**Background**

A systems integrator builds palletizing cells for plants that stack cement bags, blocks and full layers of cartons. Each cell is fitted to one customer's floor, conveyors and gripper, often in a running plant. The integrator needs a heavy-duty, floor-mounted, four-axis palletizing robot arm that it can set down, connect, zero and repair on site.

**Goals**

- Carry 800 kg, gripper included, in layers up to 1,200 x 1,000 mm.
- Reach 3,200 mm from the turning axis to the tool axis.
- At 2,000 mm out, move the tool flange from 500 to 2,000 mm above the floor.
- Keep the flange facing straight down everywhere.
- Turn ±180° about the base and ±360° at the tool.
- Move at 65°/s on the three main axes and 125°/s at the tool.
- Build cost of 70,000 euros or less without the control cabinet, at 60 robots a year.

**Constraints**

- Mass 2,550 kg.
- Nothing behind the robot may swing beyond 1,350 mm from the turning axis.
- Existing grippers fix the flange pattern: twelve M12 on a 200 mm circle, a 100 H7 recess and a 10 H7 dowel hole at 80 mm radius.
- The site's fork truck lifts 3,500 kg on tines of 125 x 50 mm. The robot is then bolted to a concrete floor.
- A separate cabinet supplies three-phase 380 V drives. The gripper needs two air lines at 7 bar and a 12-pole, 24 V line, clear of the loads.
- Position must survive shutdowns throughout the robot's life.
- Following ISO 10218-1, mechanical stops must halt the loaded arm from full speed without help from the drives.
- Cement dust and washing-down: IP65.

## Design

**Keeping 800 kg level without a motor at the wrist**

The reach sets the links. I put the shoulder 315 mm ahead of the turning axis and 970 up, with a 1,250 lower arm, a 1,400 upper arm and the tool axis 285 beyond the wrist pivot. That adds up to 3,250 mm with the arms in line.

The obvious layout puts a motor at each joint. An elbow drive weighs about 150 kg (60 motor, 93 reducer) and would add 150 x 9.81 x 1.25 = 1.8 kN m to the shoulder. A driven wrist would need one more motor and reducer just to hold the flange level. Both cost money and mass, so I use three parallelograms instead. A 500 mm crank and a drive link move the upper arm from the shoulder. Two levelling rods, joined by a triangle at the elbow, keep the wrist upright. J2 and J3 then share one axis, with identical drives facing each other in the turret's cheeks.

A parallelogram loses its lever as it folds. Load and wrist are about 935 kg, which with the upper arm's own weight gives about 13.3 kN m at the elbow. I let J2 and J3 differ by 68° at most; the link's lever is then 500 x cos 68° = 187 mm and its pull 71 kN. That costs reach: with the tool axis 250 beyond the wrist pivot, 3,166 mm would be left. A full 3,200 would then need 78°, where the pull is about 126 kN. At 285 the reach is 3,166 + 35 = 3,201 mm, for some 2% more inertia on J1.

At 68° a straight link would pass 187 - 59 = 128 mm from the shoulder axis and cut into the lower arm's foot, whose radius is 186. So the link is bowed by 140 mm. The bow costs bending: 71 kN x 140 mm on a 118 x 52 section is about 82 MPa, or 94 with the direct pull, against 300 yield at that thickness. The link's plane is also 145 mm from the J3 reducer's face, which would tilt that reducer with 10 kN m. A stub in the crank therefore runs in a 100 x 150 x 50 spherical roller bearing in the lower arm's foot.

**What the arm drives need not hold**

Each arm drive is a 62 N m servo through 183:1. At 80% efficiency that gives 9.1 kN m, and the reducer bears 7.7 at 11 rpm. Without balancing, J3 would hold about 12.5 kN m and J2 over 15. Reducers of twice the size would break the cost aim, so I balance both axes.

For J3 a counterweight of about 580 kg sits on the crank, 0.97 m behind the shoulder, and gives 5.5 kN m. With crank and rods counted, about 7.0 kN m remains loaded and 4.0 the other way empty. An even split would take some 150 kg more, and the robot is already too heavy. A longer, lighter weight would eat into the rear clearance; this one swings at about 1,190 mm.

The same idea for J2 would need some 900 kg more at 1 m, so J2 gets a spring balancer. Two nested springs, 321 N/mm together, pull on a pin 145 mm from the shoulder. The worst place is near 60° forward: the load asks about 13.5 kN m, and the springs give 54 kN x 128 mm = 6.9. That leaves 6.6.

**Turning a full half circle each way, with cables up the middle**

The cables rise through J1, so its reducer is hollow and holds a tube of 90 mm bore. A pinion meshing directly with the 60-tooth centre gear would put the motor 154 mm off the axis, in the crank's plane. An idler lets it stand 304 mm out. The ratio is 57 x 60/17 = 201. At full reach I estimate 33 kN m of tilting at rest and 36 at speed, against the bearings' 44. The inertia there is about 11,200 kg m², so the 14 kN m peak needs 0.9 s to reach 65°/s. Eight M24 anchors share the tilting; the worst placed one pulls about 26 kN.

A fixed stop would cost travel: half the nose and half the striker's tongue are 22 + 25 = 47 mm, or about 7° each way. So the striker drags a slider 54 mm along a rail, and the stop comes at 181°. Behind the slider are mild steel tubes, 160 mm long, that fold at about 90 kN over 105 mm, or 9.4 kJ, against 7.5 kJ in the moving arm. Tubes of 130 would take 7.6, which leaves next to nothing in hand. Shorter tubes guard J2, J3 and their difference. A folded tube is renewed after the crash; each is held by one screw.

At the tool, an 800 kg layer of 1,200 x 1,000 has 163 kg m². The rated 1,100 N m brings it to 125°/s in 0.32 s.

Five lines go on to the wrist: motor power, encoder, user signals and two 12 mm hoses. As one sleeved bundle they would be too stiff to flex inside the arm. The sleeve therefore ends at the turret, and each joint has an open bow in which every line bends by itself. The thickest, 13 mm, wants 98 mm radius; I estimate 109 at the tightest bow, in the elbow.

**Iron, steel and the order they go together**

At 60 a year, sand-cast ductile iron suits the arms, turret, base and wrist: patterns pay back, and hollow sections with bosses come in one piece. Weldments would need jigs and much fitting. The castings take 1.5° of draft, 3 mm of machining stock, and openings through which the cores leave. The upper arm's beam has walls of about 10 mm; at its root 10 kN m gives some 40 MPa. Corners run higher, which I estimate at up to 160. Seats that must line up, such as those of the two arm reducers, are ground in one holding.

The foundry pours no solid block, so the counterweight is a grey iron casting with one pocket, filled by two flame-cut slabs of about 164 kg each. Shafts and pins are turned 42CrMo4, gears are hardened 16MnCr5, the pivots' round covers are turned C45, and flat covers are laser-cut sheet. The four rod pivots use the same pin, bearings and cover. Motors, reducers, bearings and springs are bought.

Assembly goes upward: base, J1 reducer, turret, J1 gears and motor. Drive link, crank and lower arm are joined on the bench and lowered between the cheeks, and the arm drives are pushed in from both sides. Then come balancer, upper arm, wrist, rods, counterweight and connector box. A jack nut on the balancer's rod holds the springs while its pin is out, and the pin leaves through a window in the foot with both drives in place. On site a 10 mm pin sets J1 to zero, and a pin stepped from 20 to 10 mm sets J2 and J3. Two cells keep the encoders' turn counts, and are changed with the controller on. They sit behind their own cover.

**Against the brief**

- Payload: met by calculation for a load centred under the flange; J2 holds 6.6 and J3 7.0 kN m, of 7.7. With ramps of 1 s and half the trips empty, the means that wear the reducers are 5.5 and 6.4. An offset load on J4's bearings must be worked out from their tilting limit, and is to be tested.
- Reach: met, 3,201 mm.
- Height at 2,000 out: met; the flange rises to 2,290 and comes down past 500, with 494 at J2 34° and J3 60°.
- Level flange: met by the rods, each as long as its arm, between pins offset alike.
- Turning ±180° and ±360°: met; J1's stop comes at 181°, J4 has none.
- Speed: met on J2 and J3, at 1,980 rpm of 2,000. J1 and J4 run their motors 8 to 9% above rated speed; to be tested. The motors' torque curves must allow that, or both pinions need two more teeth, and J1's then a wider bearing and housing, as it goes in through the bearing's 80 mm seat.
- Mass: missed. I estimate 2,930 kg, of which the counterweight is 580. Saving 380 kg means redrawing most castings, so I ask the buyer: can 2,930 stand?
- Rear swing: met, 1,190 mm of 1,350.
- Flange pattern: met, with twelve M12 on 200 mm, a 100 H7 recess and a 10 H7 hole at 80 mm radius.
- Concrete floor: not shown; the anchors' hold in it, emergency stops included, must be worked out.
- Supply: met, all four motors are for 380 V.
- Fork truck: missed with a common 3,500 kg truck. The pockets are 140 x 62 and the mass is within 3,500 kg. But with the arm folded back its tail overhangs 1.1 m behind the turning axis, so the load's centre stands about 1 m ahead of the truck's mast, where a truck rated at the usual 500 mm lifts only some 2,300 kg. The centre of mass also lies only about 67 mm inside the pockets' rear end, and a larger truck's tines, often 150 mm wide, don't enter them. So the counterweight must come off, leaving 2,350 kg, and J1 turn a quarter, as the J2 motor's side overhangs only 0.83 m. Load chart and centre of mass must first confirm that lift.
- Gripper lines: provided, with 10 bar fittings, ending at the wrist above the loads. The last length to the turning gripper isn't in the model yet, and must be laid clear too. Their flexing life is to be tested; the bands lean on dressed, greased iron and need a look at each service.
- Position kept: not shown for the whole life. Switched off, the encoders draw 0.2 mA, or 1.75 Ah a year, so an interval for changing the cells must be worked out.
- Stops: missed on J2 and J3, to be tested on J1. J1's tubes have a quarter in hand, so one that is a fifth softer than I reckon still stops the arm. The short tubes have no margin: 115 kN x 24 mm = 2.8 kJ is just what the loaded arm brings. They must be made longer, so that even the softest one tested stops the arm with some fold left. But between its two tubes the crank's heel is only about 40 mm thick, and their screws' holes take 37 of that. A wider heel would meet the turret's lugs sooner, so stops, lugs and travel have to be worked out together. All the tubes need a crush test, which must also show that J1's, four diameters long, fold without bending aside. J4 has no mechanical stop; the controller limits it.
- IP65: to be tested at drives, pivots and connector box. The arms themselves have open windows, so water and dust get inside them. They must stay open, as the balancer's eye swings in one and water drains by them. Only jacketed lines and sealed bearings lie inside, but cement that sets there must be cleaned out at each service.
- Cost: not costed; quotes must be set against the 70,000 euros before release. Passive levelling, balanced axes, twin arm drives and shared pivots serve it.

The J1 gearbox's pedestal and the connector box may hide some shrinkage; I will section the first castings.

Still missing from the model that follows:
- longer stop tubes for J2 and J3 and the lift without counterweight, which hold up its release;
- the gripper lines' last length, due before the first robot is delivered;
- if the buyer can't take 2,930 kg, the lighter castings, due before the patterns are made.

design.py (build123d, millimetres) builds the pieces and their assembly, and ends with product, the parts list, where each made piece names the folder of its shop programs. Its other words: bodies: what moves as one, the first standing still; joins: how the copies of a body hold; joints: a tree, each at 0 in the pose drawn; holds_by: the pair that keeps a setting, or hand, or load; stops: copies that meet at the end of a range; loops: pins that close a linkage; couples: gears, screws, belts and cables; springs: their two ends; cables: drawn only; order: each copy with the way it comes from, and how far; show: about six seconds of the product at work; stands: false if it is held, hung or bolted down; mounted: what a wall, door or bench holds; carries: the load of its use; yearly: how many are made in a year; spec: the ratings, loads, sizes and flows of such a product; drives: what moves each axis; tools: tool points with their payload. Part 1 of 6:

FILE: design.py
"""Four-axis palletizing robot: 800 kg, 3200 reach, three parallelograms, counterweight and spring balancer."""

import math
from functools import cache
from typing import NamedTuple

from build123d import *


class Bolts(NamedTuple):
    """A set of screws: thread, length, the thickness under the head, and their places on the joint face."""
    m: int
    length: float
    grip: float
    points: list


class Taper(NamedTuple):
    """A taper roller bearing (ISO 355), with the bore of the shoulder that clears its cage, the land and width of its lip seal and the pitch, diameter and height of its lock nut."""
    name: str
    bore: float
    outer: float
    width: float
    shoulder: float
    land: float
    seal: float
    nut: tuple

    @property
    def seat(self):
        return self.seal + 2 + self.width


class Fork(NamedTuple):
    """An eye in a fork. From the eye's middle: its half width, and the outer faces of the near and the far ear."""
    bearing: Taper
    eye: float
    near: float
    far: float
    flange: float
    thick: float
    boss: tuple
    cap: float
    bolts: Bolts
    cap_bolts: Bolts
    jack_holes: list


class Plug(NamedTuple):
    """A keyed circular cable plug: the thread and pitch of its coupling nut, its diameter and its length."""
    m: int
    pitch: float
    outer: float
    length: float


class Servo(NamedTuple):
    """An AC servo motor: square frame, spigot, shaft, key (width, height over the shaft), encoder cap, its power and encoder sockets,
    the covers on its frame (face, diameter or length and width, height), and the heads of its own screws (face, size, places)."""
    frame: float
    length: float
    spigot: float
    shaft: float
    reach: float
    key: tuple
    cap: tuple
    bolts: Bolts
    sockets: list
    covers: list = ()
    heads: list = ()

    @property
    def key_end(self):
        return 12 + round(1.2 * self.shaft)


class Gear(NamedTuple):
    module: float
    teeth: int

    @property
    def radius(self):
        return self.module * self.teeth / 2

    @property
    def tip(self):
        return self.module * (self.teeth + 2)


def polar(radius, angle, centre=(0, 0)):
    return centre[0] + radius * math.cos(math.radians(angle)), centre[1] + radius * math.sin(math.radians(angle))


def heading(angle):
    """That direction in the arm's plane."""
    return polar(1, angle)[0], 0, polar(1, angle)[1]


def circle_of(diameter, count, first=0, without=()):
    return [polar(diameter / 2, first + 360 * k / count) for k in range(count) if k not in without]


def groups_of(diameter, count, step, first=0):
    """Three groups of screws, one in each post of a cycloidal reducer's carrier."""
    return [polar(diameter / 2, first + 120 * post + step * (k - (count - 1) / 2)) for post in range(3) for k in range(count)]


def corners_of(length, width):
    return [(i * length / 2, j * width / 2) for i in (1, -1) for j in (1, -1)]


def idler_between(wheel, idler, pinion, motor, side=1):
    """Where the idler meshes with both the wheel on the axis and the motor's pinion."""
    a, b, c = wheel.radius + idler.radius, idler.radius + pinion.radius, math.hypot(*motor)
    return polar(a, math.degrees(math.atan2(motor[1], motor[0]) + side * math.acos((a * a + c * c - b * b) / (2 * a * c))))


def phases(gears, centres):
    """How far each gear of a train is turned, so that its teeth stand in the gaps of the one before."""
    turned_by = [0]
    for a, b, p, q in zip(gears, gears[1:], centres, centres[1:]):
        line = math.degrees(math.atan2(q[1] - p[1], q[0] - p[0]))
        turned_by.append((line + 180 - (180 - a.teeth * (line - turned_by[-1])) / b.teeth) % (360 / b.teeth))
    return turned_by


UP, DOWN, NEAR, FAR, FRONT, BACK = (0, 0, 1), (0, 0, -1), (0, -1, 0), (0, 1, 0), (1, 0, 0), (-1, 0, 0)


def on(way, x=0, y=0, z=0):
    """A face at that point which looks that way."""
    return Plane((x, y, z), x_dir=FAR if way[0] else FRONT, z_dir=way).location


def socket_at(at, way, foot):
    """An angled socket that points that way, with its foot towards the motor."""
    return Plane(at, x_dir=foot, z_dir=way).location


# ---- Axes and links
SHOULDER_OUT, SHOULDER_UP = 315, 970
LOWER_ARM, UPPER_ARM, CRANK = 1250, 1400, 500
LOW_PIN = (-330, 145)  # the lower rod's pins, from shoulder and elbow
TOP_PIN = (440, 345)  # the top rod's pins, from elbow and wrist
WRIST_OUT, WRIST_DOWN = 285, 300
J1_RANGE, J2_RANGE, J3_RANGE, J4_RANGE = [-180, 180], [-45, 90], [-15.5, 120], [-360, 360]
PAYLOAD = 800
SPREAD, OVERRUN = 68, 1  # how far the controller lets J2 and J3 differ; how far beyond each limit the buffers meet

SHOULDER = Pos(SHOULDER_OUT, 0, SHOULDER_UP)
ELBOW = SHOULDER * Pos(0, 0, LOWER_ARM)
WRIST = ELBOW * Pos(UPPER_ARM, 0, 0)

# ---- Shop sizes
DRAFT, STOCK = 1.5, 3
PITCH = {3: 0.5, 4: 0.7, 5: 0.8, 6: 1, 8: 1.25, 10: 1.5, 12: 1.75, 16: 2, 20: 2.5}
CLEARANCE = {3: 3.4, 4: 4.5, 5: 5.5, 6: 6.6, 8: 9, 10: 11, 12: 13.5, 16: 17.5, 20: 22}  # ISO 273, medium
HEAD = {3: 5.5, 4: 7, 5: 8.5, 6: 10, 8: 13, 10: 16, 12: 18, 16: 24, 20: 30}  # ISO 4762
HEX_KEY = {4: 3, 5: 4, 6: 5, 8: 6, 10: 8, 12: 10, 16: 14, 20: 17}
BUTTON = {3: (5.6, 2.4), 4: (7.6, 2.2), 6: (10.5, 3.3)}  # head's diameter and height
COUNTERBORE = {5: 10, 6: 11, 8: 15, 10: 18, 12: 20, 16: 26, 20: 33}
SLIDE, PILOT, PRESS = 0.02, 0.08, 0.04  # off the shaft in a bearing and in a pilot; onto it in a press fit
SPIGOT, CENTRED, SEAT = 0.25, 0.03, 0.03  # off a cover's spigot; off one that centres a motor or an arm reducer; off the N7 bore that grips a bearing's outer ring or a hardened dowel
BACKLASH = 0.05  # of the module
STUB_PRESS, END_PLAY = 0.09, 0.2  # onto the crank's stub; of a collar that is held, or must be clamped
CORD, GROOVE = 3.5, (5, 2.7)  # O-ring, and its groove's width and depth: squeezed 23%
THIN_CORD, THIN_GROOVE = 2, (2.8, 1.55)  # the same round a motor's spigot
GASKET, GASKET_FITTED = 1.5, 1.2  # flat rubber
DOWEL, DOWEL_DEEP = (16, 40), 22
PRINT = 30  # how far a core stands out of its casting
DRAIN, DRAIN_PLUG, DRAIN_RING = 8, (10, 8), 14  # a reducer's grease outlet, its plug and the bore of its O-ring
ZERO_PIN = 10  # the reamed holes in which a pin sets J1, J2 and J3 to zero

# ---- Passive pivots
ROD_BEARING = Taper("32009", 45, 75, 20, 68, 55, 8, (1.5, 65, 10))
LINK_BEARING = Taper("32012", 60, 95, 23, 87, 75, 10, (2, 80, 11))
WRIST_BEARING = Taper("32014", 70, 110, 25, 100, 85, 12, (2, 92, 12))
ELBOW_BEARING = Taper("32018", 90, 140, 32, 127, 105, 12, (2, 120, 16))  # the triangle's too
FORK_GAP, CAGE_ROOM = 4, 7
LINK_FORK = Fork(LINK_BEARING, 40, 84, 74, 136, 12, (), 124, Bolts(6, 16, 5.5, circle_of(118, 6, 14)), Bolts(6, 25, 15, circle_of(106, 3, 90)), circle_of(118, 2, -14))
WRIST_FORK = Fork(WRIST_BEARING, 85, 129, 129, 140, 14, (74, 7), 140, Bolts(8, 20, 5.5, circle_of(118, 3, 60)), Bolts(8, 30, 15, circle_of(118, 3, 60)), circle_of(118, 2, 18))
LINK_Y = -100  # the drive link's plane
ELBOW_EYE, ELBOW_EAR, ELBOW_HUB = 96, 140, 190
ELBOW_COLLAR = (120, 8)
ELBOW_COVER_THICK, ELBOW_COVER_BOSS = 16, (116, 7)
ELBOW_BOLTS = Bolts(10, 25, 5.5, circle_of(162, 6, 46))
ELBOW_JACK_HOLES = circle_of(162, 2, 136)
TRIANGLE_HUB, TRIANGLE_NEAR, TRIANGLE_WEB, TRIANGLE_FAR, TRIANGLE_SEAT = 178, 145, 251, 340, 56
TRIANGLE_BOLTS = Bolts(8, 20, 5.5, circle_of(158, 3, 90))
ROD_BOSS, ROD_BOSS_LONG, ROD_COVER_SEAT, ROD_GAP = 118, 85, 37, 3
ROD_EYE, ROD_EYE_BORE, ROD_WASHER = 44, 36, (48, 12)  # the washer bridges the eye's bore, and is thick so that its screw can't dish it
ROD_COVER_BOLTS, COVER_NIPPLE, REAR_COVER_TURN = Bolts(8, 16, 3.5, circle_of(94, 3, 30)), (0, 28), -23
ROD_BOLT = Bolts(12, 35, ROD_WASHER[1], [(0, 0)])
LOW_ROD_Y, TOP_ROD_Y = 434, 197  # the rods' planes: rods and bosses pass motor flange and upper arm even when a buffer is crushed
ROD_STEP = ROD_EYE / 2 + ROD_GAP  # from a rod's plane to its bearing boss

# ---- Base and connector box
BASE_SQUARE, BASE_PAD, BASE_RELIEF, BASE_PLATE = 740, 225, 15, 45
BASE_RING, BASE_ROOM, BASE_TOP, BASE_LID = 506, 456, 188, 45
BASE_HOOD, HOOD_WALL, HOOD_BLEND = (300, 832, 126), 18, 20  # the fork pockets at its sides, by which the robot is lifted with J1 at 0, J2 at -45 and J3 at 20
TINE_WAY, TINE_AT = (140, 62), (328, 77)  # through each along x, for a fork of up to 125 x 50
BASE_RIB, BASE_RIB_ANGLE = [(230, 40), (230, 132), (265, 132, 10), (377, 40)], 38  # four, between the forks
ANCHOR_HOLES = corners_of(620, 360) + corners_of(440, 620)  # for M24 anchors
DUCT_END, DUCT_WIDE, DUCT_TOP, DUCT_WAY, DUCT_EARS = -372, 272, 185, (186, 120), 142
BOX_WIDE, BOX_BACK, BOX_FLOOR, BOX_TOP, BOX_WALL = 330, -521, 22, 303, 12
BOX_SIDE = [(BOX_BACK - STOCK, BOX_FLOOR), (DUCT_END + STOCK, BOX_FLOOR + 4), (DUCT_END + STOCK, DUCT_TOP), (-394, DUCT_TOP + 1, 8), (-394, 250, 8), (-431, 251, 8), (-431, BOX_TOP - 6, 8), (BOX_BACK - STOCK, BOX_TOP - 3.5)]
BOX_FLANGE, DUCT_MIDDLE = 16, 105
BOX_BOLTS, BOX_DOWELS, BOX_DOWEL, BOX_EARTH_AT = Bolts(20, 45, BOX_FLANGE, [(y, v) for y in (114, -114) for v in (42, -50)]), [(-114, 12), (114, 12)], (20, 40), (-122, -15)
GROMMET_X, GROMMET_THICK, GROMMET_SQUEEZE, DUCT_STEP = -240, 20, 1.5, 10  # holds the harness where it starts to twist
GROMMET_HOLES = [(18, -58, 124), (18, 58, 124), (18, -58, 86), (8, -20, 128), (8, 58, 86), (8, 20, 128), (32, 0, 80)]  # diameter, y and z: three power leads, three encoder leads, the arm's bundle
PANEL, PANEL_MIDDLE, PANEL_RIM = (326, 274, 6), 161, 20
PANEL_BOLTS = Bolts(6, 16, PANEL[2] + GASKET_FITTED, [(y, z) for y in (-153, 153) for z in (-127.5, -42.5, 42.5, 127.5)] + corners_of(102, 255))
MAIN_SOCKETS, MAIN_SOCKET = [(-55, 40), (55, 40)], (35, 112)  # the cut-outs of two size 24B bulkhead housings (EN 175301-801), for power and encoders
SOCKET_FLANGE, SOCKET_HIGH, SOCKET_BACK = (43, 140, 4), 27, 10  # the last is how far the insert stands into the box
MAIN_SOCKET_BOLTS = Bolts(4, 12, SOCKET_FLANGE[2] + GASKET_FITTED, corners_of(32, 130))
USER_SOCKET_AT, AIR_INLETS, EARTH_AT = (0, 5), [(0, 52), (0, 92)], (112, 80)
USER_THREAD, INLET_THREAD, AIR_THREAD = (20, 1.5), (22, 1), (16.66, 1.337)  # the last is G3/8
INLET_PORT = 9  # how deep the supply's fitting goes in
BATTERY_COVER, BATTERY_WINDOW, BATTERY_AT = (156, 80, 4), (124, 60), (0, -75)
BATTERY_BOLTS = Bolts(4, 10, BATTERY_COVER[2] + GASKET_FITTED, corners_of(141, 64))
BOARD, BOARD_POSTS, BOARD_POST = (120, 56, 1.6), corners_of(110, 46), (4.2, 12)  # the encoders' battery board
BOARD_CORNER, BOARD_HOLE, BATTERY_PLUG, CELLS = 3, 3.2, (42, 0), [(4, 9.5), (4, -9.5)]
HOLDER_PEGS = [(x - u, y + v) for x, y in CELLS for u, v in ((2.75, -6), (49.2, 6))]  # of the AA holders, from their plus pins
BOARD_BOLTS, EARTH_SCREW = Bolts(3, 6, BOARD[2], BOARD_POSTS), Bolts(6, 8, 2.2, [(0, 0)])
J1_ZERO = (-330, -112)  # in the deck, and under it in the duct's roof

# ---- End stop of J1: the striker drags a slider along a rail on the box, until it meets a buffer at 181 degrees each way
# A buffer is a mild steel tube that folds up at a steady force, and is renewed after a crash. These take 90 kN for 105: 9.4 kJ, against 7.5 of the loaded arm at full reach and speed, with no help from the brake
J1_BUFFER, J1_BUFFER_FLOOR, J1_BUFFER_Z, J1_BUFFER_ROOM = (40, 3, 160), 10, 304, 52  # diameter, wall and length; the last is the diameter of its folds
STOP_X, STOP_FLOOR, STOP_TRAVEL = -465, 258, 54
SLIDER_KEEL, SLIDER_NOSE, SLIDER_HIGH, SLIDER_PLAY = (40, 110, 19), (88, 44, 25), 70, 0.4  # keel and nose: along x, along y, and height
RAIL_BACK, RAIL_FRONT, RAIL_LOW, RAIL_LIP, RAIL_TOP, RAIL_END = -512, -440, 243, 298, 329, 30
RAIL_SEAT = SLIDER_NOSE[1] / 2 + STOP_TRAVEL + J1_BUFFER[2]
RAIL = [(RAIL_BACK, RAIL_LOW, 5), (-431, RAIL_LOW, 5), (-431, RAIL_LIP, 3), (RAIL_FRONT, RAIL_LIP), (RAIL_FRONT, RAIL_TOP + STOCK), (RAIL_BACK, RAIL_TOP + STOCK)]
RAIL_UNDERSIDE = [(-505, RAIL_TOP), (-505, 264, 6), (-491, RAIL_LOW, 6), (-400, RAIL_LOW), (-400, RAIL_TOP)]  # inside the box, clear of the cells
J1_BUFFER_SCREW = Bolts(8, 40, RAIL_END, [(0, 0)])
STOP_COVER = (RAIL_FRONT - RAIL_BACK, 2 * (RAIL_SEAT + RAIL_END))
STOP_COVER_BOLTS = Bolts(6, 12, 4, corners_of(52, STOP_COVER[1] - RAIL_END) + [(-26, y) for y in (-130, -45, 45, 130)])

# ---- J1: hollow cycloidal reducer, and the gears in front of it
J1_HUB_FOOT = (402, 9)
J1_HUB, J1_CASE, J1_WAIST, J1_SPIGOT, J1_PILOT, J1_CARRIER = 385, 522, 475, 440, 160, 400
J1_WAIST_Z, J1_CASE_Z, J1_SEAT_Z, J1_TOP_Z = 222, 273, 346, 360
J1_INPUT, J1_BORE, J1_RATIO, J1_DRAIN_Z, J1_RIB_ANGLE = 150, 104, 57, 236, 210
J1_HUB_BOLTS = Bolts(16, 160, 134, groups_of(300, 6, 14))
J1_CASE_BOLTS = Bolts(16, 110, 79, circle_of(480, 24, without=(12, 16, 17, 18, 19, 20)))
J1_WHEEL, J1_IDLER, J1_PINION = Gear(4, 60), Gear(4, 38), Gear(4, 17)
J1_MOTOR_AT, J1_MOTOR_Z = (-52, -300), 657
J1_IDLER_AT = idler_between(J1_WHEEL, J1_IDLER, J1_PINION, J1_MOTOR_AT, -1)
J1_GEAR_Z, J1_GEAR_WIDE = 480, 35
J1_WHEEL_BOLTS = Bolts(8, 35, 22, circle_of(127, 6))
J1_IDLER_BEARING, J1_PINION_BEARING, J1_PINION_SEAT = (30, 62, 23.8), (50, 80, 16), 560  # 3206 and 6010
J1_IDLER_BOLTS = Bolts(10, 30, 14, circle_of(62, 4, 45))
J1_IDLER_SCREW = Bolts(12, 25, 3, [(0, 0)])
J1_PINION_SCREW = Bolts(10, 110, 92, [(0, 0)])
J1_TUBE, J1_TUBE_COLLAR, J1_TUBE_SEAL = (100, 90), (108, 8), (100, 120, 12)
GEARBOX_FLANGE, GEARBOX_ROOF, GEARBOX_TOP = 18, 545, 556
GEARBOX_WALL, GEARBOX_ROOMS = 13, (130, 85, 41)  # radii round wheel, idler and pinion
GEARBOX_BOLTS = Bolts(10, 35, GEARBOX_FLANGE, [polar(158, a) for a in (-40, 10, 60, 110, 160, 210)] + [polar(112, a, J1_IDLER_AT) for a in (10, 185)])
GEARBOX_DOWELS, GEARBOX_DOWEL = [polar(158, a) for a in (-15, 185)], (10, 30)
GEARBOX_CORD = (142, 96, 16)  # the O-ring's radii round wheel and idler, and between them
J1_IDLER_SEAT, J1_PINION_HUB, J1_GREASE = 484, 57, polar(197, 202)

# ---- Turret
DECK, DECK_LOW, DECK_HIGH, FLOOR_Z, TUB, TUB_TOP, TUB_WALL, SKIRT = 736, 383, 408, 425, 640, 527, 20, 550
FLARE = [(310, 483), (700, 704)]  # the cone by which the tub spreads to the cheeks
CHEEK_IN, CHEEK_OUT, CHEEK_BACK, CHEEK_RING, CHEEK_SEAT, CHEEK_RECESS = 250, 400, 88, 466, 290, 415
CHEEK = [(CHEEK_BACK, 409), (244, 409), (497, 822), (SHOULDER_OUT, 1120), (CHEEK_BACK, 1120)]
CHEEK_ROOM = [(106, 400), (218, 400), (452, 782, 10), (330, 720), (106, 535)]
CHEEK_POCKET = [(108, 560, 24), (312, 728, 22), (108, 830, 22)]
CHEEK_WINDOW = [(142, 585, 22), (265, 690, 45), (205, 765, 45), (142, 725, 45)]
CHEEK_ROOT, CHEEK_ROOT_TOP = [(CHEEK_BACK, -CHEEK_OUT), (128, -CHEEK_OUT), (128, -276, 12), (215, -276), (215, -238), (CHEEK_BACK, -238)], 580  # its plan beside the J1 motor
APRON_TOP, MOTOR_GAP = 650, -151  # the front wall's edge; where the tub opens for the J1 motor
APRON_LIP = [(-275, 600), (275, 600), (275, 710), (CHEEK_IN, 710), (CHEEK_IN - 75, APRON_TOP, 80), (-275, APRON_TOP)]  # from the front
RIM, RIM_THICK, RIM_HOLE, CHEEK_PAD = 552, 28, 20, (44, 18)
RIM_CIRCLE, RIM_ANGLES, J2_ZERO, J3_ZERO = 250, range(-15, 136, 15), 90, -15  # the holes at the last two are reamed for the zero pin
RIM_LUG = [(65, 1010), (150, 1010), (150, 1137), (65, 1137)]
POST_TOP, POST_BACK, POST_FRONT, POST_THICK, FAR_WALL = 832, -425, -259, 45, 20
HAUNCH = [(POST_BACK, 663, 20), (-360, 600, 60), (-343, 544, 100), (-316, 409)]
POST_STEP = (4, 796)  # the near post is thicker below this height
BUTTRESSES, BUTTRESS_OUT = [(POST_BACK, -309, 613, 657), (-309, POST_FRONT, 540, 566)], 18  # on the near post: from and to x, and the foot and top of the slope
POST_GUSSET = [(POST_FRONT - 10, 415), (-186, 415), (-186, 475), (POST_FRONT - 10, 660)]
POST_TAPER, POST_TAPER_Z = 110, 750  # how far ahead the far post runs out into its wall, and from which height
BOWL_DRAIN, BOWL_DRAIN_Z = (40, 220, 6, (-280, 290)), (470, 562)
SHELF_Z, SHELF = 1000, (-130, 96, 540)  # the rod anchor's seat: back, front and outer edge
STRIKER_X, STRIKER_WIDE, STRIKER_LOW, STRIKER_SEAT, STRIKER_PLATE = 329, 200, 304, DECK_LOW - 1, 80
STRIKER_FOOT, STRIKER_POST, STRIKER_TONGUE = (312, 363), (343, 374, 48), (428, 50, 22)  # from and to x; the same, and the height of its step; the tongue's tip, width and height
STRIKER_BOLTS, STRIKER_DOWELS, STRIKER_DOWEL = Bolts(16, 40, 17, [(0, y) for y in (-54, -18, 18, 54)]), [(0, -84), (0, 84)], (16, 32)
ANCHOR_FOOT, ANCHOR_X = (206, 120, 22), -19
ANCHOR_Y = SHELF[2] - 2 - ANCHOR_FOOT[1] / 2
ANCHOR_BOLTS = Bolts(16, 40, ANCHOR_FOOT[2] - 2, [(84, 41), (84, -41), (-84, 41), (-84, -2)])
ANCHOR_B, ANCHOR_H, ANCHOR_L, ANCHOR_CHAMFER, KEY_SUNK = 22, 14, 90, 0.7, 9  # the DIN 6885 key along which the anchor slides into the rod's eye
ANCHOR_WEB = [(-72, 1010), (80, 1010), (36, 1135), (-62, 1135)]

# ---- J2 and J3: solid cycloidal reducers
ARM_FACE = 245  # where their carriers meet lower arm and crank
RV_BODY, RV_FLANGE, RV_THICK, RV_CARRIER, RV_PILOT, RV_SPIGOT, RV_INPUT, RV_RATIO = 340, 400, 70, 310, 150, 330, 60, 183
RV_HUB_CIRCLE, RV_DRAIN_ANGLE, RV_DRAIN_DEEP = 230, 60, 20  # the carrier's outlet lies between two groups of its screws
RV_HUB_BOLTS, J2_TURN = Bolts(16, 120, 96, groups_of(RV_HUB_CIRCLE, 6, 15)), -12  # the J2 carrier is turned so that the balancer's pin lies between two groups too
MOTOR_FLANGE_RIM, MOTOR_FLANGE_BOSS, MOTOR_FLANGE_HIGH, MOTOR_FLANGE_ROOM = 22, 305, 52, (268, 15)
RV_CASE_BOLTS = Bolts(12, 110, RV_THICK + MOTOR_FLANGE_RIM, circle_of(370, 36, 0, without=(9, 27)))
RV_JACK_HOLES = circle_of(370, 2, 90)
RV_SEAL = (RV_INPUT, 80, 8)
RV_GREASE, NIPPLE_BOSS, RV_DRAIN, MOTOR_FLANGE_BORE = (0, -143), 42, polar(RV_HUB_CIRCLE / 2, RV_DRAIN_ANGLE), 72
STUB_BEARING, STUB_COLLAR, STUB_BORE, STUB_DEEP = (100, 150, 50), (140, 12), 50, 76  # 24020; how far the stub is pressed into the crank
STUB_BOLTS = Bolts(6, 16, 5.5, circle_of(122, 6))

# ---- Motors
M40_PLUG, M23_PLUG = Plug(40, 1.5, 48, 76), Plug(23, 1, 28, 56)
J1_SERVO = Servo(180, 300, 114.3, 35, 79, (10, 3), (80, 56), Bolts(12, 40, 20, circle_of(200, 4, 45)),
                 [(M40_PLUG, socket_at((-4, -116, 225), FRONT, FAR)), (M23_PLUG, socket_at((10, -106, 276), FRONT, FAR))], [(on(NEAR, -25, -88, 172), 36, 10)],
                 [(on(UP, z=300), 5, circle_of(110, 4, 45)), (on(NEAR, y=-90, z=130), 4, corners_of(80, 140))])
ARM_SERVO = Servo(216, 365, 200, 42, 113, (12, 3), (116, 48), Bolts(12, 40, 22, circle_of(235, 4, 45)),
                  [(M40_PLUG, socket_at((-5, -84, 391), BACK, DOWN)), (M23_PLUG, socket_at((-54, -40, 383), BACK, DOWN))], [(on(UP, z=363), 150, 5)],
                  [(on(UP, z=365), 6, corners_of(116, 188) + corners_of(188, 116)), (on(UP, z=368), 4, circle_of(132, 4, 15))])
J4_SERVO = Servo(128, 222, 110, 22, 58, (6, 2.5), (100, 38), Bolts(8, 25, 12, circle_of(145, 4, 45)),
                 [(M23_PLUG, socket_at((22, 80, 170), DOWN, NEAR)), (M23_PLUG, socket_at((-22, 80, 170), DOWN, NEAR))],
                 [(on(UP, z=220), (126, 126), 39), (on(NEAR, 0, -61, 218), (50, 46), 16)])
SOCKET_LONG, SERVO_WALL = 12, 13

# ---- Lower arm, from the shoulder: side outline (x, z, corner radius) and front outline (y, z, corner radius)
LOWER_FRONT, LOWER_BACK, LOWER_WALL, FOOT, FOOT_NEAR = 145, -44, 12, 372, -140
LOWER_SIDE = [(LOWER_FRONT, 0), (LOWER_FRONT, 1030, 700), (90, 1275), (-88, 1250), (LOWER_BACK, 1160, 120), (LOWER_BACK, 850, 150), (-8, 760, 110), (LOWER_BACK, 695, 40),
              (LOWER_BACK, 550, 60), (-9, 455, 130), (LOWER_BACK, 355, 150), (LOWER_BACK, 235, 110), (-160, 60), (-160, 0)]
LOWER_FACE = [(FOOT_NEAR + 4, -10), (FOOT_NEAR + 4, 215, 60), (-170, 275, 60), (-170, 735, 300), (-136, 1135, 300), (-136, 1300),
              (136, 1300), (136, 1135, 300), (170, 735, 300), (170, 500, 400), (236, 220, 300), (236, -10)]
CROTCH = [(190, 680), (22, 1090, 40), (-120, 1090), (-120, 1400), (190, 1400)]
CROTCH_FACE = [(-122, 700), (122, 700), (ELBOW_EYE + FORK_GAP, 1060), (ELBOW_EYE + FORK_GAP, 1410), (-ELBOW_EYE - FORK_GAP, 1410), (-ELBOW_EYE - FORK_GAP, 1060)]
LOWER_PAD, LOWER_PAD_X, LOWER_PAD_Z = (190, 152), -57, 622
LOWER_COVER_BOLTS = Bolts(6, 12, 3, corners_of(164, 126))
STOP_BLOCK = [(-36, 335, 12), (10, 274, 12), (62, 302, 12), (74, 345, 12), (44, 380, 12), (2, 380, 12)]

# ---- End stops of J2 and J3, behind the near cheek's rim: each is a ray from the shoulder
# Their buffers are short tubes too. Each bears the drive's peak (80 kN) unharmed, and folds at 115 kN for 24 before its screw is reached: 2.8 kJ, which is the loaded arm and its rotor at full speed, and its fall meanwhile
BUFFER, BUFFER_SCREW = (34, 4, 38), Bolts(6, 16, 4, [(0, 0)])  # diameter, wall and length
STOP_PLANE, PAIR_PLANE = (-244, -210), (-207, -173)  # of the turret's lugs; of the stops between lower arm and crank
STOP_INSIDE, STOP_OUTSIDE, STOP_ROOT = 202, 272, -130
BLOCK_RAYS, BLOCK_BUFFERS = (72, 102), 248  # the lower arm's buffers, and their radius
HEEL_RAYS, HEEL_BUFFERS = (284, 314), 219  # the crank's
BLOCK_RIB = (225, 275, -75)  # inside the lower arm, behind its buffers' block: from and to z, and its edge
FRONT_LUG_RAYS = HEEL_RAYS[1] - J3_RANGE[0] + OVERRUN, BLOCK_RAYS[0] - J2_RANGE[1] - OVERRUN
REAR_LUG_RAYS = BLOCK_RAYS[1] - J2_RANGE[0] + OVERRUN, HEEL_RAYS[0] - J3_RANGE[1] - OVERRUN
DOG_RAY, LAND_RAY = BLOCK_RAYS[0] - SPREAD - OVERRUN, BLOCK_RAYS[1] + SPREAD + OVERRUN

# ---- Crank and counterweight, from the shoulder
CRANK_NEAR, CRANK_HUB = -190, 392
CRANK_NECK = [(-60, 115), (-150, 115), (-205, 32, 36)]  # the arm's top edge sweeps up into the hub, inside the path of the lower arm's block
CRANK_SIDE = [*CRANK_NECK, (-345, 36, 200), (-615, 124, 160), (-840, 111, 10), (-870, 205, 25), (-1060, 205, 25), (-1060, -60, 25), (-870, -60, 10), (-840, -30, 10),
              (-700, -22, 260), (-468, -98, 500), (-270, -152, 400), (-60, -176)]
CRANK_EAR = [(-535, 35), (-450, 35, 20), (-345, 10, 20), (-345, -120, 20), (-470, -88, 30), (-535, -45)]
CRANK_BRIDGE = [(-520, -69), (-470, -69, 60), (-430, -52, 60), (-378, 14, 10), (-180, 14), (-180, -156), (-476, -89, 60), (-520, -75)]  # and the spine from it towards the hub
CRANK_SPINE = [(-520, -160), (-180, -160), (-180, -145), (-218, -145, 100), (-360, -34), (-466, -34), (-466, -145, 45), (-520, -145)]  # its plan: both ends run out into the arm in a curve
CRANK_POCKET = [(-372, -14, 12), (-170, -14), (-170, -128), (-372, -83, 12)]
CRANK_CONE = 540  # the gusset from the hub's face to the arm
CRANK_ROOT = 25  # its fillet at the hub
CRANK_DOG = [polar(150, DOG_RAY), (*polar(STOP_OUTSIDE, DOG_RAY), 4), (272, -19, 10), (308, -48, 8), (270, -72, 10), (246, -104, 12), (130, -120)]
WEIGHT_FAR, WEIGHT_NEAR = CRANK_NEAR + STOCK, -905
WEIGHT_BEVEL = [(-952, WEIGHT_NEAR), (-1135, WEIGHT_NEAR + 60)]
WEIGHT_SIDE = [(-1127, -132, 18), (-828, -118, 18), (-834, 111, 600), (-848, 272, 18), (-1031, 326, 120), (-1094, 322, 18), (-1118, 218, 600), (-1133, 88, 900)]
WEIGHT_AT, WEIGHT_PARTING = (-965, 72), WEIGHT_NEAR + 365
WEIGHT_BOLTS, WEIGHT_DOWELS = Bolts(20, 70, 41, corners_of(120, 190)), [(0, -95), (0, 95)]
WEIGHT_HOIST = (-970, 308, 73.5, (-390, -690))  # two M20 for hoist rings, over its centre of mass: x, z, heading and y
WEIGHT_WALL, SLAB, SLAB_GAP, SLAB_LEAD = 55, (590, 360, 100), 5, 45  # the foundry pours no solid block, so two steel slabs fill the weight's one pocket from below
SLAB_AT, SLAB_PITCH = (-978, 70), SLAB[2] + 2
SLAB_BOLTS = Bolts(16, 65, 37, corners_of(SLAB_PITCH, 80))

# ---- Drive link and levelling rods, each from its first pin
LINK_EYE, LINK_THICK = 130, 52
LINK_SIDE = [(-53, -25), (53, 25), (-81, 308, 110), (-81, 952, 110), (53, 1224), (-53, 1276), (-199, 979, 228), (-199, 282, 228)]
LINK_HOLE = (-90, 1072)
LOW_ROD_EYE, TOP_ROD_EYE, ROD_THICK = 96, 104, 26
LOW_ROD_SHANK = ([(-120, 70), (60, 110), (60, LOWER_ARM - 110), (-120, LOWER_ARM - 70)], -16, 24)  # where it is thicker, and its faces there
TOP_ROD_SHANK = ([(60, -60), (UPPER_ARM - 110, -60), (UPPER_ARM - 110, 60), (180, 60)], -16, 14)
LOW_ROD_SIDE = [(-30, -10), (30, 10), (-32, 195, 60), (-32, 1055, 60), (30, 1240), (-30, 1260), (-95, 1065, 123), (-95, 185, 123)]
TOP_ROD_SIDE = [(0, -48), (205, -29, 600), (1195, -29, 600), (UPPER_ARM, -48), (UPPER_ARM, 48), (1195, 29, 600), (205, 29, 600), (0, 48)]

# ---- Upper arm, from the elbow: the casing's side outline and plan, then the beam's sections (x, y0, y1, z0, z1, corner radius)
CASING_END, CASING_HALF, UPPER_WALL = 308, 88, 11
CASING_SIDE = [(CASING_END, 0), (CASING_END, 193), (-167, 193, 120), (-CRANK - 10, 58), (-CRANK - 10, -58), (-150, 10, 110), (-55, -55), (55, -55), (100, 0, 50)]
CASING_PLAN = [(CASING_END + 20, -CASING_HALF), (CASING_END + 20, CASING_HALF), (-175, CASING_HALF, 160), (-385, -30, 160), (-530, -30), (-530, -180), (-345, -180, 120), (-185, -CASING_HALF, 120)]
TAIL_SLOT = [(-620, 140), (-478, 140), (-422, 10, 70), (-330, -70), (-330, -110), (-620, -110)]
BEAM = [(290, -80, 80, 21, 166, 20), (460, -79, 79, 21, 161, 20), (620, -77, 77, 16, 149, 20), (780, -74, 74, -1, 136, 20), (940, -71, 71, -23, 121, 20),
        (1100, -69, 69, -39, 101, 20), (1240, -70, 70, -50, 81, 20), (1325, -77, 77, -56, 68, 20), (UPPER_ARM, -82, 82, -58, 60, 20)]
BEAM_ROOT = 7  # the fillet where the beam leaves the casing
BEAM_HAUNCHES = [[(225, 200), (225, 183), (CASING_END, 146, 80), (420, 155), (420, 200)], [(235, 0), (235, 10), (CASING_END, 40, 80), (420, 30), (420, 0)]]  # inside, they lead the beam's roof and floor into the casing's
TAIL_SWELL = [(-310, -170), (-310, -147), (-198, -56, 100), (-50, -77), (-50, -170)]  # its plan: where the tail bends, the near wall is thicker inside
BEAM_RIDGE = (1100, 30, 330, 46, 6)  # its middle (x, z), length, width and slope
WRIST_HUB, WRIST_WAIST, ELBOW_WAIST, CABLE_GROOVE = 136, 104, 128, 68
THROAT, THROAT_ANGLE = (-86, -51), 45  # from the wrist: the corner of the beam's floor, and where the groove leaves the waist
HATCH, HATCH_AT, HATCH_Y = (147, 127), (172, 96), -91
HATCH_BOLTS = Bolts(6, 12, 2, corners_of(112, 94))
BELLY_PADS = [(865, -28, 146), (1260, -61, 112)]  # x, z and length
BELLY_WIDE, BELLY_THICK = 96, 3

# ---- Triangle, from the elbow
TRIANGLE_SIDE = [(-338, 190), (-268, 192, 60), (365, 352, 60), (430, 385), (465, 322), (404, 281, 60), (300, 196, 100), (50, -40), (-45, -40), (-125, 28, 120), (-338, 98)]
TRIANGLE_PLAN = [(480, 236), (480, 266), (-105, 266, 60), (-262, 368, 60), (-345, 368), (-345, 338), (-271, 338, 90), (-114, 236, 90)]
TRIANGLE_FLARE, TRIANGLE_FLARE_PLAN = [(290, 212), (404, 291), (445, 315), (420, 365), (345, 334)], [(270, 242), (420, 223), (480, 223), (480, 247), (270, 247)]  # towards the front boss
TRIANGLE_STAY, TRIANGLE_STAY_Y = [(-266, 82), (-40, -34), (40, 66), (-258, 178)], (312, 336)  # from the rear boss to the hub's far end

# ---- Wrist, from its pivot
WRIST_BODY, WRIST_FLOOR, WRIST_DECK, WRIST_ROOF = 258, -200, -105, 12
WRIST_ROOM = (228, 58, -168)  # over the reducer's screws: width, corner radius and floor
WRIST_EAR = [(-50, -40), (0, -135, 30), (125, -188), (WRIST_OUT, -188), (WRIST_OUT, -109), (175, -104, 90), (100, -56, 90), (55, 35)]
HORN = [(-50, -40), (0, -135, 30), (125, -188), (370, -188, 10), (376, 5, 40), (450, 113, 40), (450, 241, 40), (480, 300), (400, 385), (334, 262, 60), (90, 68, 80), (0, 62)]
HORN_RIB = [(362, -112), (381, -112), (381, 3, 50), (454, 111, 50), (454, 241, 30), (474, 295), (456, 301), (435, 245, 49), (435, 117, 31), (362, 9, 69)]
HORN_RIB_FACE = [(-70, -115), (120, -115), (120, 305), (96, 305)]
HORN_GUSSET, HORN_GUSSET_FACE = [(338, 195), (445, 195), (445, 300), (375, 330), (338, 255)], [(96, 190), (120, 190), (150, 290), (150, 340), (90, 340)]
HORN_Y = (95, 121)
HORN_PORTS, HORN_SOCKET = [(329, 162), (329, 105)], (226, 30)
HORN_PAD, HORN_STUDS, POINTER_PAD = (22, 46), [(80, 140), (80, 178)], (54, 20)
J4_BLOCK, J4_MOTOR_AT, J4_MOTOR_Z, J4_BLOCK_LOW = 136, (-35, -137), -71, -158  # the motor stands back from the tool's axis, beside the upper arm's path
J4_WHEEL, J4_IDLER, J4_PINION = Gear(2, 56), Gear(2, 32), Gear(2, 22)
J4_IDLER_AT = idler_between(J4_WHEEL, J4_IDLER, J4_PINION, J4_MOTOR_AT)
J4_GEAR_Z, J4_GEAR_WIDE, J4_IDLER_BEARING = -143, 20, (15, 35, 15.9)  # 3202
J4_CASE, J4_CASE_THICK, J4_SPIGOT, J4_CARRIER, J4_INPUT, J4_BORE, J4_RATIO = 240, 69, 196, 180, 90, 54, 49
J4_CASE_BOLTS = Bolts(10, 85, J4_CASE_THICK, circle_of(221, 16, 11.25))
J4_WHEEL_BOLTS = Bolts(6, 20, 10.5, circle_of(72, 6))
J4_IDLER_SCREW, J4_PINION_SCREW = Bolts(6, 12, 1.6, [(0, 0)]), Bolts(8, 30, 16, [(0, 0)])
J4_VENT, J4_DRAIN_Z = (-70, -26), -260
J4_SLEEVE, J4_SLEEVE_COLLAR, J4_SLEEVE_SEAL = (50, 42), (60, 6), (50, 72, 8)
TOOL_FLANGE, TOOL_FLANGE_RIM, TOOL_FLANGE_HIGH, TOOL_PILOT = 225, 20, 28, 110
TOOL_HOLES, TOOL_RECESS, TOOL_DOWEL = circle_of(200, 12), (100, 8), (80, 0)  # M12, H7 recess and 10 H7 hole for the gripper
TOOL_BOLTS = Bolts(12, 35, 15, groups_of(146, 4, 20, 60))
POINTER_Y, POINTER_Z, MARK_Y = -118, -210, -109
POINTER = [(-17, 7, 2), (-17, -6, 2), (-8, -12, 4), (-4, -68, 1), (4, -68, 1), (8, -12, 4), (17, -6, 2), (17, 7, 2)]
POINTER_BOLTS = Bolts(4, 10, 3, [(-10, 0), (10, 0)])
MARK, MARK_BOLTS = (48, 18), Bolts(4, 10, 3, [(-15, 0), (15, 0)])

# ---- Balancer, from its trunnions
TRUNNION = (-335, 175, 940)
BALANCER_PIN = (-142, TRUNNION[2] - SHOULDER_UP)  # in the lower arm's foot
BALANCER_LONG = SHOULDER_OUT + BALANCER_PIN[0] - TRUNNION[0]
CAN, CAN_BORE, CAN_BACK, CAN_FRONT, CAN_END, CAN_BOSS, CAN_LID = 268, 244, -298, 322, 20, 152, 16
CAN_PAD, CAN_HUB, CAN_RIM = 226, (100, 60), 284  # the faced end, the hub inside it that holds the rod's guide, and the rim under the lid
CAN_BOLTS = Bolts(8, 20, 7.5, circle_of(260, 8, 22.5))
BUSH, WIPER, WIPER_SEAT = (50, 55, 30), (50, 60, 7), 19
GUIDE, GUIDE_COLLAR, GUIDE_LONG = (76, 52), (84, 6), 380
BLOCK, BLOCK_GAP, THRUST_WASHER, WASHER_SUNK = (148, 172), 1, (52, 78, 2), 1.5  # the eye sets the can's place between its two washers
BLOCK_BOLTS = Bolts(16, 200, BLOCK[1], [(-60, 0), (60, 0)])
TRUNNION_FLANGE, TRUNNION_BOSS, TRUNNION_BOLTS = (120, 12), (64, 4), Bolts(8, 25, 12, circle_of(92, 6, 30))
SPRING_SEAT, SPRING_PLATE = -262, (234, 22)
SPRING_STEP = 25
SPRINGS = [(232, 36, SPRING_SEAT), (150, 22, SPRING_SEAT + SPRING_STEP)]  # outside diameter, wire and seat
ROD_THREAD, EYE_ROUND, EYE_NECK, EYE_THICK = (36, 2), 124, (64, 155), 50
EYE_BEARING, EYE_SHOULDER = (40, 90, 38), 81  # BS2-2308
EYE_CIRCLIP, EYE_GROOVE = (3, 7.6, 12), (93.5, 3.15)  # DIN 472: thickness, width and gap; its groove
ROD_SHOULDER, ROD_TIP, ROD_FLATS = 320, 440, (30, 20)  # the thread between the first two is longer than the springs' preload
JACK_NUT, JACK_FLATS, PLATE_NUT, PLATE_RECESS = (70, 22), 60, (55, 36), (82, 38)
FOOT_SLOT, FOOT_LUG_Y, FOOT_WINDOW, FOOT_WINDOW_RAYS = (147, 204), 96, (-84, 95), (172, 262, 342)  # the harness enters by the window, and the balancer's pin leaves by it
PIN_LAND, PIN_HEAD, PIN_GROOVE, PIN_COLLAR = 50, (41, 20), (45, 12, 121), 8  # the head's flats and height; the keeper's groove: diameter, width and y
PIN_BUSH_FLANGE, PIN_BUSH_SEAT = (58, 6), 21
FOOT_LUG = [(-200, -150), (-10, -190), (-10, -10, 40), (-80, 150), (-200, 150)]
KEEPER_SCREW = (10, 16)  # a set screw on a flat of the rod, and one in the groove of the pin

# ---- Harness
CLIP, LEAD_CLIP, CLIP_TAB, CLIP_WALL, CLIP_WIDE, CLIP_POST = 32, 26, 8.5, 2.8, 15, 60  # the arm's bundle and a motor's two leads, their gap to the screw; the post under a clip on a cover
CLIP_HOLE = CLIP / 2 + CLIP_TAB
BELLY_POST = (0, CLIP_HOLE - 6.5)
CLIP_SCREW, POST_SCREW = Bolts(6, 12, CLIP_WALL, [(0, 0)]), Bolts(6, 12, 3, [(0, 0)])
TURRET_CLIPS, TURRET_CLIP_Z = [(105, CLIP_HOLE, 0), (25, -109, -75), (17, 120, 58), (96, -76, -55)], 605  # x, y and heading: the arm's bundle, then J1, J2 and J3
BUNDLE, SLEEVE_BEND, CUFF = 29.8, 105, 24  # over its five leads; their braided sleeve makes it 33, which clips and grommet squeeze to 32. Beyond the turret's clip only a cuff of it lies in each clip
BEAM_WINDOW, BEAM_WINDOW_AT = (82, 48, 22), (988, 50)  # the leads leave the upper arm by its far wall, and cross the wrist's axis outside the cap
BEAM_CLIP, BEAM_CLIP_SLANT, CLIP_BOSS = (1040, 86, 20), 30, 30  # the boss stays lower than the elbow's hub, on which the arm lies to be milled
HORN_CLIP, HORN_CLIP_SLOPE, HORN_BEND = (65, 161, -119), -55, 80
HORN_WINDOW, HORN_WINDOW_FLARE, HORN_WINDOW_AT = 64, 5, (267, -56)  # they come back through the horn, behind the J4 motor

MACHINING = []  # every cut that the features below make, in order, for the shop's programs


# ======== Shapes


def outline(corners):
    """A polygon of (u, v) or (u, v, corner radius)."""
    area = sum(a[0] * b[1] - b[0] * a[1] for a, b in zip(corners, corners[1:] + corners[:1]))
    corners = corners if area > 0 else corners[::-1]
    with BuildSketch() as sketch:
        Polygon(*[c[:2] for c in corners], align=None)
        for u, v, radius in (c for c in corners if len(c) > 2):
            fillet(sketch.vertices().sort_by_distance((u, v, 0))[0], radius)
    return sketch.sketch


def disc(diameter, *centres):
    with BuildSketch() as sketch:
        with Locations(*(centres or [(0, 0)])):
            Circle(diameter / 2)
    return sketch.sketch


def panel(length, width, radius, *centres):
    with BuildSketch() as sketch:
        with Locations(*(centres or [(0, 0)])):
            RectangleRounded(length, width, radius)
    return sketch.sketch


def grown(shape, by):
    with BuildSketch() as sketch:
        add(shape)
        offset(amount=by, kind=Kind.INTERSECTION)
    return sketch.sketch


def straight(shape, low, high):
    """The shape from z = low to high, without draft."""
    with BuildPart() as solid:
        extrude(Pos(0, 0, low) * shape, high - low)
    return solid.part


def drafted(shape, low, high, edge=0, parting=None):
    """The shape from z = low to high, at its full size in the parting and with draft away from it; the end edges are rounded."""
    parting = (low + high) / 2 if parting is None else parting
    with BuildPart() as solid:
        for way, height in ((-1, parting - low), (1, high - parting)):
            if height > 0:
                with BuildPart(mode=Mode.PRIVATE) as half:
                    extrude(shape, height, taper=DRAFT)
                    if edge:
                        fillet(half.edges().group_by(Axis.Z)[-1], edge)
                add(half.part if way > 0 else half.part.mirror(Plane.XY))
    return Pos(0, 0, parting) * solid.part


def across(shape, near, far, edge=0, parting=None):
    """A side outline (x, z) from y = near to far, with draft along y."""
    return on(NEAR) * drafted(shape, -far, -near, edge, None if parting is None else -parting)


def through(shape, near, far):
    """A side outline (x, z) from y = near to far, without draft."""
    return on(NEAR) * straight(shape, -far, -near)


def along(shape, back, front):
    """A front outline (y, z) from x = back to front."""
    return on(FRONT) * straight(shape, back, front)

def revolved(profile):
    """A round body from a profile of (diameter, z) or (diameter, z, chamfer)."""
    points = [Vector(p[0] / 2, p[1]) for p in profile]
    corners = []
    for k, p in enumerate(profile):
        beside = points[k - 1], points[(k + 1) % len(points)]
        corners += [points[k] + (q - points[k]).normalized() * p[2] for q in beside] if len(p) > 2 else [points[k]]
    with BuildPart() as solid:
        with BuildSketch(Plane.XZ):
            add(outline([(c.X, c.Y) for c in corners]))
        revolve(axis=Axis.Z)
    solid.part.profile = [(c.X, c.Y) for c in corners]
    return solid.part


def tube(bore, outer, low, high):
    return revolved([(bore, low), (outer, low), (outer, high), (bore, high)])


def hexagon(across_flats, low, high):
    with BuildSketch() as sketch:
        RegularPolygon(across_flats / 2, 6, major_radius=False)
    return straight(sketch.sketch, low, high)


def beam(rows, wall=0):
    """A smooth beam along x through rounded sections whose top and bottom have draft from the middle; with a wall, the room inside it."""
    with BuildPart() as solid:
        for x, y0, y1, z0, z1, radius in rows:
            y0, y1, z0, z1, radius = y0 + wall, y1 - wall, z0 + wall, z1 - wall, radius - wall
            y, lean = (y0 + y1) / 2, (y1 - y0) / 2 * math.tan(math.radians(DRAFT))
            with BuildSketch(Plane.YZ.offset(x)):
                add(outline([(y, z0), (y1, z0 + lean, radius), (y1, z1 - lean, radius), (y, z1), (y0, z1 - lean, radius), (y0, z0 + lean, radius)]))
        loft()
    return solid.part


def creases(part, least=40):
    """The edges at which two faces meet at more than that angle."""
    normals = {}
    for face in part.faces():
        for edge in face.edges():
            normals.setdefault(edge, []).append(face.normal_at(edge @ 0.5))
    return ShapeList(edge for edge, n in normals.items() if len(n) == 2 and n[0].get_angle(n[1]) > least)


def tooth_half(gear, r):
    """Half a tooth's angle at that radius: a 20 degree involute, and below it the curve that the hob's corner leaves."""
    slope, deep = math.radians(20), 1.25 * gear.module
    base, root = gear.radius * math.cos(slope), gear.radius - deep
    involute = lambda radius: math.sqrt(radius ** 2 / base ** 2 - 1) - math.acos(base / radius)
    if r > math.hypot(base, max(0, gear.radius * math.sin(slope) - deep / math.sin(slope))):
        return math.degrees((math.pi / 2 - BACKLASH) / gear.teeth + involute(gear.radius) - involute(r))
    corner, aside = gear.module * (math.pi / 4 + BACKLASH / 2 - 0.03) - deep * math.tan(slope), math.sqrt(r * r - root * root)
    return math.degrees(math.pi / gear.teeth - corner / gear.radius - abs(math.atan(aside / root) - aside / gear.radius))


def teeth(gear):
    """The outline of a spur gear, with one tooth on +x."""
    tip, root, step = gear.tip / 2, gear.radius - 1.25 * gear.module, 360 / gear.teeth
    flank = [(r, tooth_half(gear, r)) for r in (root + (tip - root) * f for f in (0, 0.02, 0.07, 0.16, 0.28, 0.42, 0.6, 0.8, 1))]
    with BuildSketch() as sketch:
        with BuildLine():
            for k in range(gear.teeth):
                for side in (-1, 1):
                    Spline([polar(r, k * step + side * half) for r, half in flank])
                CenterArc((0, 0), tip, k * step - flank[-1][1], 2 * flank[-1][1])
                CenterArc((0, 0), root, k * step + flank[0][1], step - 2 * flank[0][1])
        make_face()
    return sketch.sketch


# ======== Machined features: each cuts the piece that is being built, on a face whose z points out of the metal


def spots(face, points, rise=0):
    return [face * Pos(u, v, rise) for u, v in points]


def heads(face, bolts):
    return spots(face, bolts.points, bolts.grip)


def cut(tool, places, **sizes):
    add([place * tool for place in places], mode=Mode.SUBTRACT)
    MACHINING.extend(dict(at=place, **sizes) for place in places)


def turned(profile):
    solid = revolved(profile)
    add(solid)
    MACHINING.append(dict(kind="turn", profile=solid.profile))


def screw_cut(diameter, pitch, start, end):
    """An outside thread from the tip at start, with its relief groove ending at end."""
    groove = sorted((end, end + math.copysign(3 * pitch, start - end)))
    add(tube(diameter - 1.6 * pitch, diameter + 2, *groove), mode=Mode.SUBTRACT)
    MACHINING.append(dict(kind="thread", d=diameter, pitch=pitch, start=start, end=end, root=diameter - 1.6 * pitch, groove=groove))


def necked(diameter, over, low, high):
    """A groove in a turned diameter."""
    add(tube(diameter, over + 2, low, high), mode=Mode.SUBTRACT)
    MACHINING.append(dict(kind="neck", d=over, root=diameter, groove=[low, high]))


def cut_out(shape, thick):
    extrude(shape, thick)
    MACHINING.append(dict(kind="sheet", shape=shape, thick=thick))


def hobbed(gear, low, high):
    with BuildPart(mode=Mode.PRIVATE) as gaps:
        add(straight(disc(gear.tip + 10), low, high))
        add(straight(teeth(gear), low, high), mode=Mode.SUBTRACT)
    add(gaps.part, mode=Mode.SUBTRACT)
    MACHINING.append(dict(kind="hob", gear=gear, low=low, high=high))


def keywayed(servo, low, high):
    """DIN 6885 keyway, on +x."""
    width, out = servo.key[0], servo.shaft / 2 + servo.key[1] + 0.3
    with Locations((0, 0, low)):
        Box(out, width, high - low, align=(Align.MIN, Align.CENTER, Align.MIN), mode=Mode.SUBTRACT)
    MACHINING.append(dict(kind="keyway", width=width, out=out, low=low, high=high))


def faced(face, size, points=((0, 0),), rise=STOCK + 1, island=0):
    """Mills flat all that stands on the face within a diameter (round an island) or a (length, width)."""
    tool = straight(panel(*size, 10.5), 0, rise) if isinstance(size, tuple) else tube(island, size, 0, rise)
    cut(tool, spots(face, points), kind="face", size=size, rise=rise, island=island)


def bored(face, diameter, depth, points=((0, 0),), lead=1):
    mouth = [(diameter, -lead), (diameter + 2 * lead, 0)] if lead else [(diameter, 0)]
    cut(revolved([(0, -depth), (diameter, -depth), *mouth, (0, 0)]), spots(face, points), kind="bore", d=diameter, depth=depth, lead=lead)


def recessed(face, bore, diameter, width):
    """A circlip's groove, which lies on the face."""
    cut(straight(disc(diameter), 0, width), [face], kind="recess", d=diameter, bore=bore, width=width)


def six_flats(face, diameter, across_flats, depth):
    cut(straight(disc(diameter + 2), -depth, 0) - hexagon(across_flats, -depth, 0), [face], kind="hexagon", d=across_flats, depth=depth)


def grooved(face, shape):
    """An O-ring's groove along the shape's edge."""
    cut(straight(grown(shape, GROOVE[0] / 2) - grown(shape, -GROOVE[0] / 2), -GROOVE[1], 0), [face], kind="groove", d=GROOVE[0], depth=GROOVE[1], path=face * shape.wire())


def spigot_bored(face, servo, depth):
    """A motor's seat, with the step for the O-ring round its spigot."""
    bored(face, servo.spigot + 2 * THIN_GROOVE[0], THIN_GROOVE[1], lead=0)
    bored(face * Pos(0, 0, -THIN_GROOVE[1]), servo.spigot, depth - THIN_GROOVE[1], lead=0.5)


def grease_port(face, through_to=0):
    """M10 x 1 for a nipple or plug, and the passage behind it."""
    threaded(face, 10, 10 if through_to else 16, pitch=1)
    if through_to:
        drilled(face, 5, through_to)


def drain_port(face, through_to):
    """M10 x 1 for a taper plug, and the passage behind it."""
    threaded(face, DRAIN_PLUG[0], DRAIN_PLUG[1] + 4, pitch=1)
    drilled(face, DRAIN, through_to)


def rim_port(face, diameter):
    """Where the grease that has passed an arm reducer leaves the hub that lies on its carrier."""
    return face * Rot(0, 0, RV_DRAIN_ANGLE) * Pos(diameter / 2, 0, -RV_DRAIN_DEEP) * Rot(0, 90, 0)


def drained(face, diameter):
    drilled(face, DRAIN, RV_DRAIN_DEEP + 2, [RV_DRAIN])
    drain_port(rim_port(face, diameter), (diameter - RV_HUB_CIRCLE) / 2)


def drill_point(diameter, depth):
    return [(diameter, -depth), (0, -depth - diameter / 2 / math.tan(math.radians(59)))]


def drilled(face, diameter, depth, points=((0, 0),), reamed=False):
    cut(revolved([(0, 0), (diameter, 0), *drill_point(diameter, depth)]), spots(face, points), kind="drill", d=diameter, depth=depth, reamed=reamed)


def threaded(face, m, depth, points=((0, 0),), pitch=None):
    pitch = pitch or PITCH[m]
    core = round(m - pitch + 0.001, 1)
    cut(revolved([(0, 0), (m, 0), (m, -depth), (core, -depth), *drill_point(core, depth + 3 * pitch)]), spots(face, points), kind="tap", m=m, pitch=pitch, depth=depth, d=core, drilled=depth + 3 * pitch)


def tapped(face, bolts):
    """The tapped holes under a joint face."""
    threaded(face, bolts.m, bolts.length - bolts.grip + 2 * PITCH[bolts.m], bolts.points)


def cleared(face, bolts, thick=None):
    """The clearance holes of a piece that lies on the joint face; where it is thicker than the screws' grip, their heads are sunk."""
    thick = thick or bolts.grip
    drilled(face * Pos(0, 0, thick), CLEARANCE[bolts.m], thick + 1, bolts.points)
    if thick > bolts.grip:
        bored(face * Pos(0, 0, thick), COUNTERBORE[bolts.m], thick - bolts.grip, bolts.points, lead=0)


def spot_faced(face, bolts, rise=STOCK + 1):
    faced(face * Pos(0, 0, bolts.grip), COUNTERBORE[bolts.m] + 2, bolts.points, rise)


def pierced(bolts, *centres):
    """The clearance holes of a sheet."""
    return disc(CLEARANCE[bolts.m], *[(u + x, v + y) for u, v in bolts.points for x, y in centres or [(0, 0)]])


def seated(face, boss, bearing, depth=None):
    """The faced end of a boss, with the seat of a bearing's outer ring and seal."""
    faced(face, boss + 6)
    bored(face, bearing.outer - SEAT, depth or bearing.seat)


def behind_buffer(radius, ray, way):
    """A point of the seat of a buffer whose face lies on that ray and looks to larger (1) or smaller (-1) angles."""
    return polar(-way * BUFFER[2], ray + 90, polar(radius, ray))


def buffer_seat(radius, ray, way, plane, parting):
    """The seat leans with the casting's draft."""
    y, normal = sum(plane) / 2, Vector(heading(ray + 90 * way))
    (x, z), lean = behind_buffer(radius, ray, way), math.tan(math.radians(DRAFT))
    return Plane(Vector(x, y, z) - normal * lean * (parting - y), x_dir=heading(ray), z_dir=normal + Vector(NEAR) * lean).location


def rod_boss(x, z, y, way):
    """The rod's side and the cover's side of the bearing boss that lies that way (1 or -1) from the rod's plane."""
    towards, away = (NEAR, FAR)[::way]
    return on(towards, x, y + way * ROD_STEP, z), on(away, x, y + way * (ROD_STEP + ROD_BOSS_LONG), z)


def rod_boss_skin(faces, diameter=ROD_BOSS, parting=None):
    near, far = sorted(face.position.Y for face in faces)
    return across(disc(diameter + 2, (faces[0].position.X, faces[0].position.Z)), near - STOCK, far + STOCK, 2, parting)


def rod_boss_core(faces):
    return faces[0] * straight(disc(ROD_BEARING.shoulder), -ROD_BOSS_LONG - PRINT, PRINT)


def rod_boss_machined(faces, diameter=ROD_BOSS):
    seated(faces[0], diameter, ROD_BEARING)
    seated(faces[1], diameter, ROD_BEARING, ROD_COVER_SEAT)
    tapped(faces[1], ROD_COVER_BOLTS)


def fork_faces(fork, x, y, z):
    return on(NEAR, x, y - fork.near, z), on(FAR, x, y + fork.far, z)


def eye_faces(half, x, y, z):
    return on(NEAR, x, y - half, z), on(FAR, x, y + half, z)


def fork_core(fork, faces):
    return faces[0] * straight(disc(fork.bearing.land - 2 * STOCK), -fork.near - fork.far - PRINT, PRINT)


def fork_machined(fork, faces, rise=STOCK + 1):
    for face, out, bolts, high in zip(faces, (fork.near, fork.far), (fork.bolts, fork.cap_bolts), (rise, STOCK + 1)):
        faced(face, fork.flange + 6, rise=high)
        bored(face, fork.bearing.land, out - fork.eye - FORK_GAP + 1)
        tapped(face, bolts)


# ======== Castings: the skin carries the machining stock, the cores make it hollow

BASE_FACE, DUCT_FACE = on(UP, z=BASE_TOP), on(BACK, DUCT_END, 0, DUCT_MIDDLE)
BASE_PADS = corners_of(BASE_SQUARE - BASE_PAD, BASE_SQUARE - BASE_PAD)
DUCT_SECTION = panel(*DUCT_WAY, 16, (0, DUCT_MIDDLE + 2))
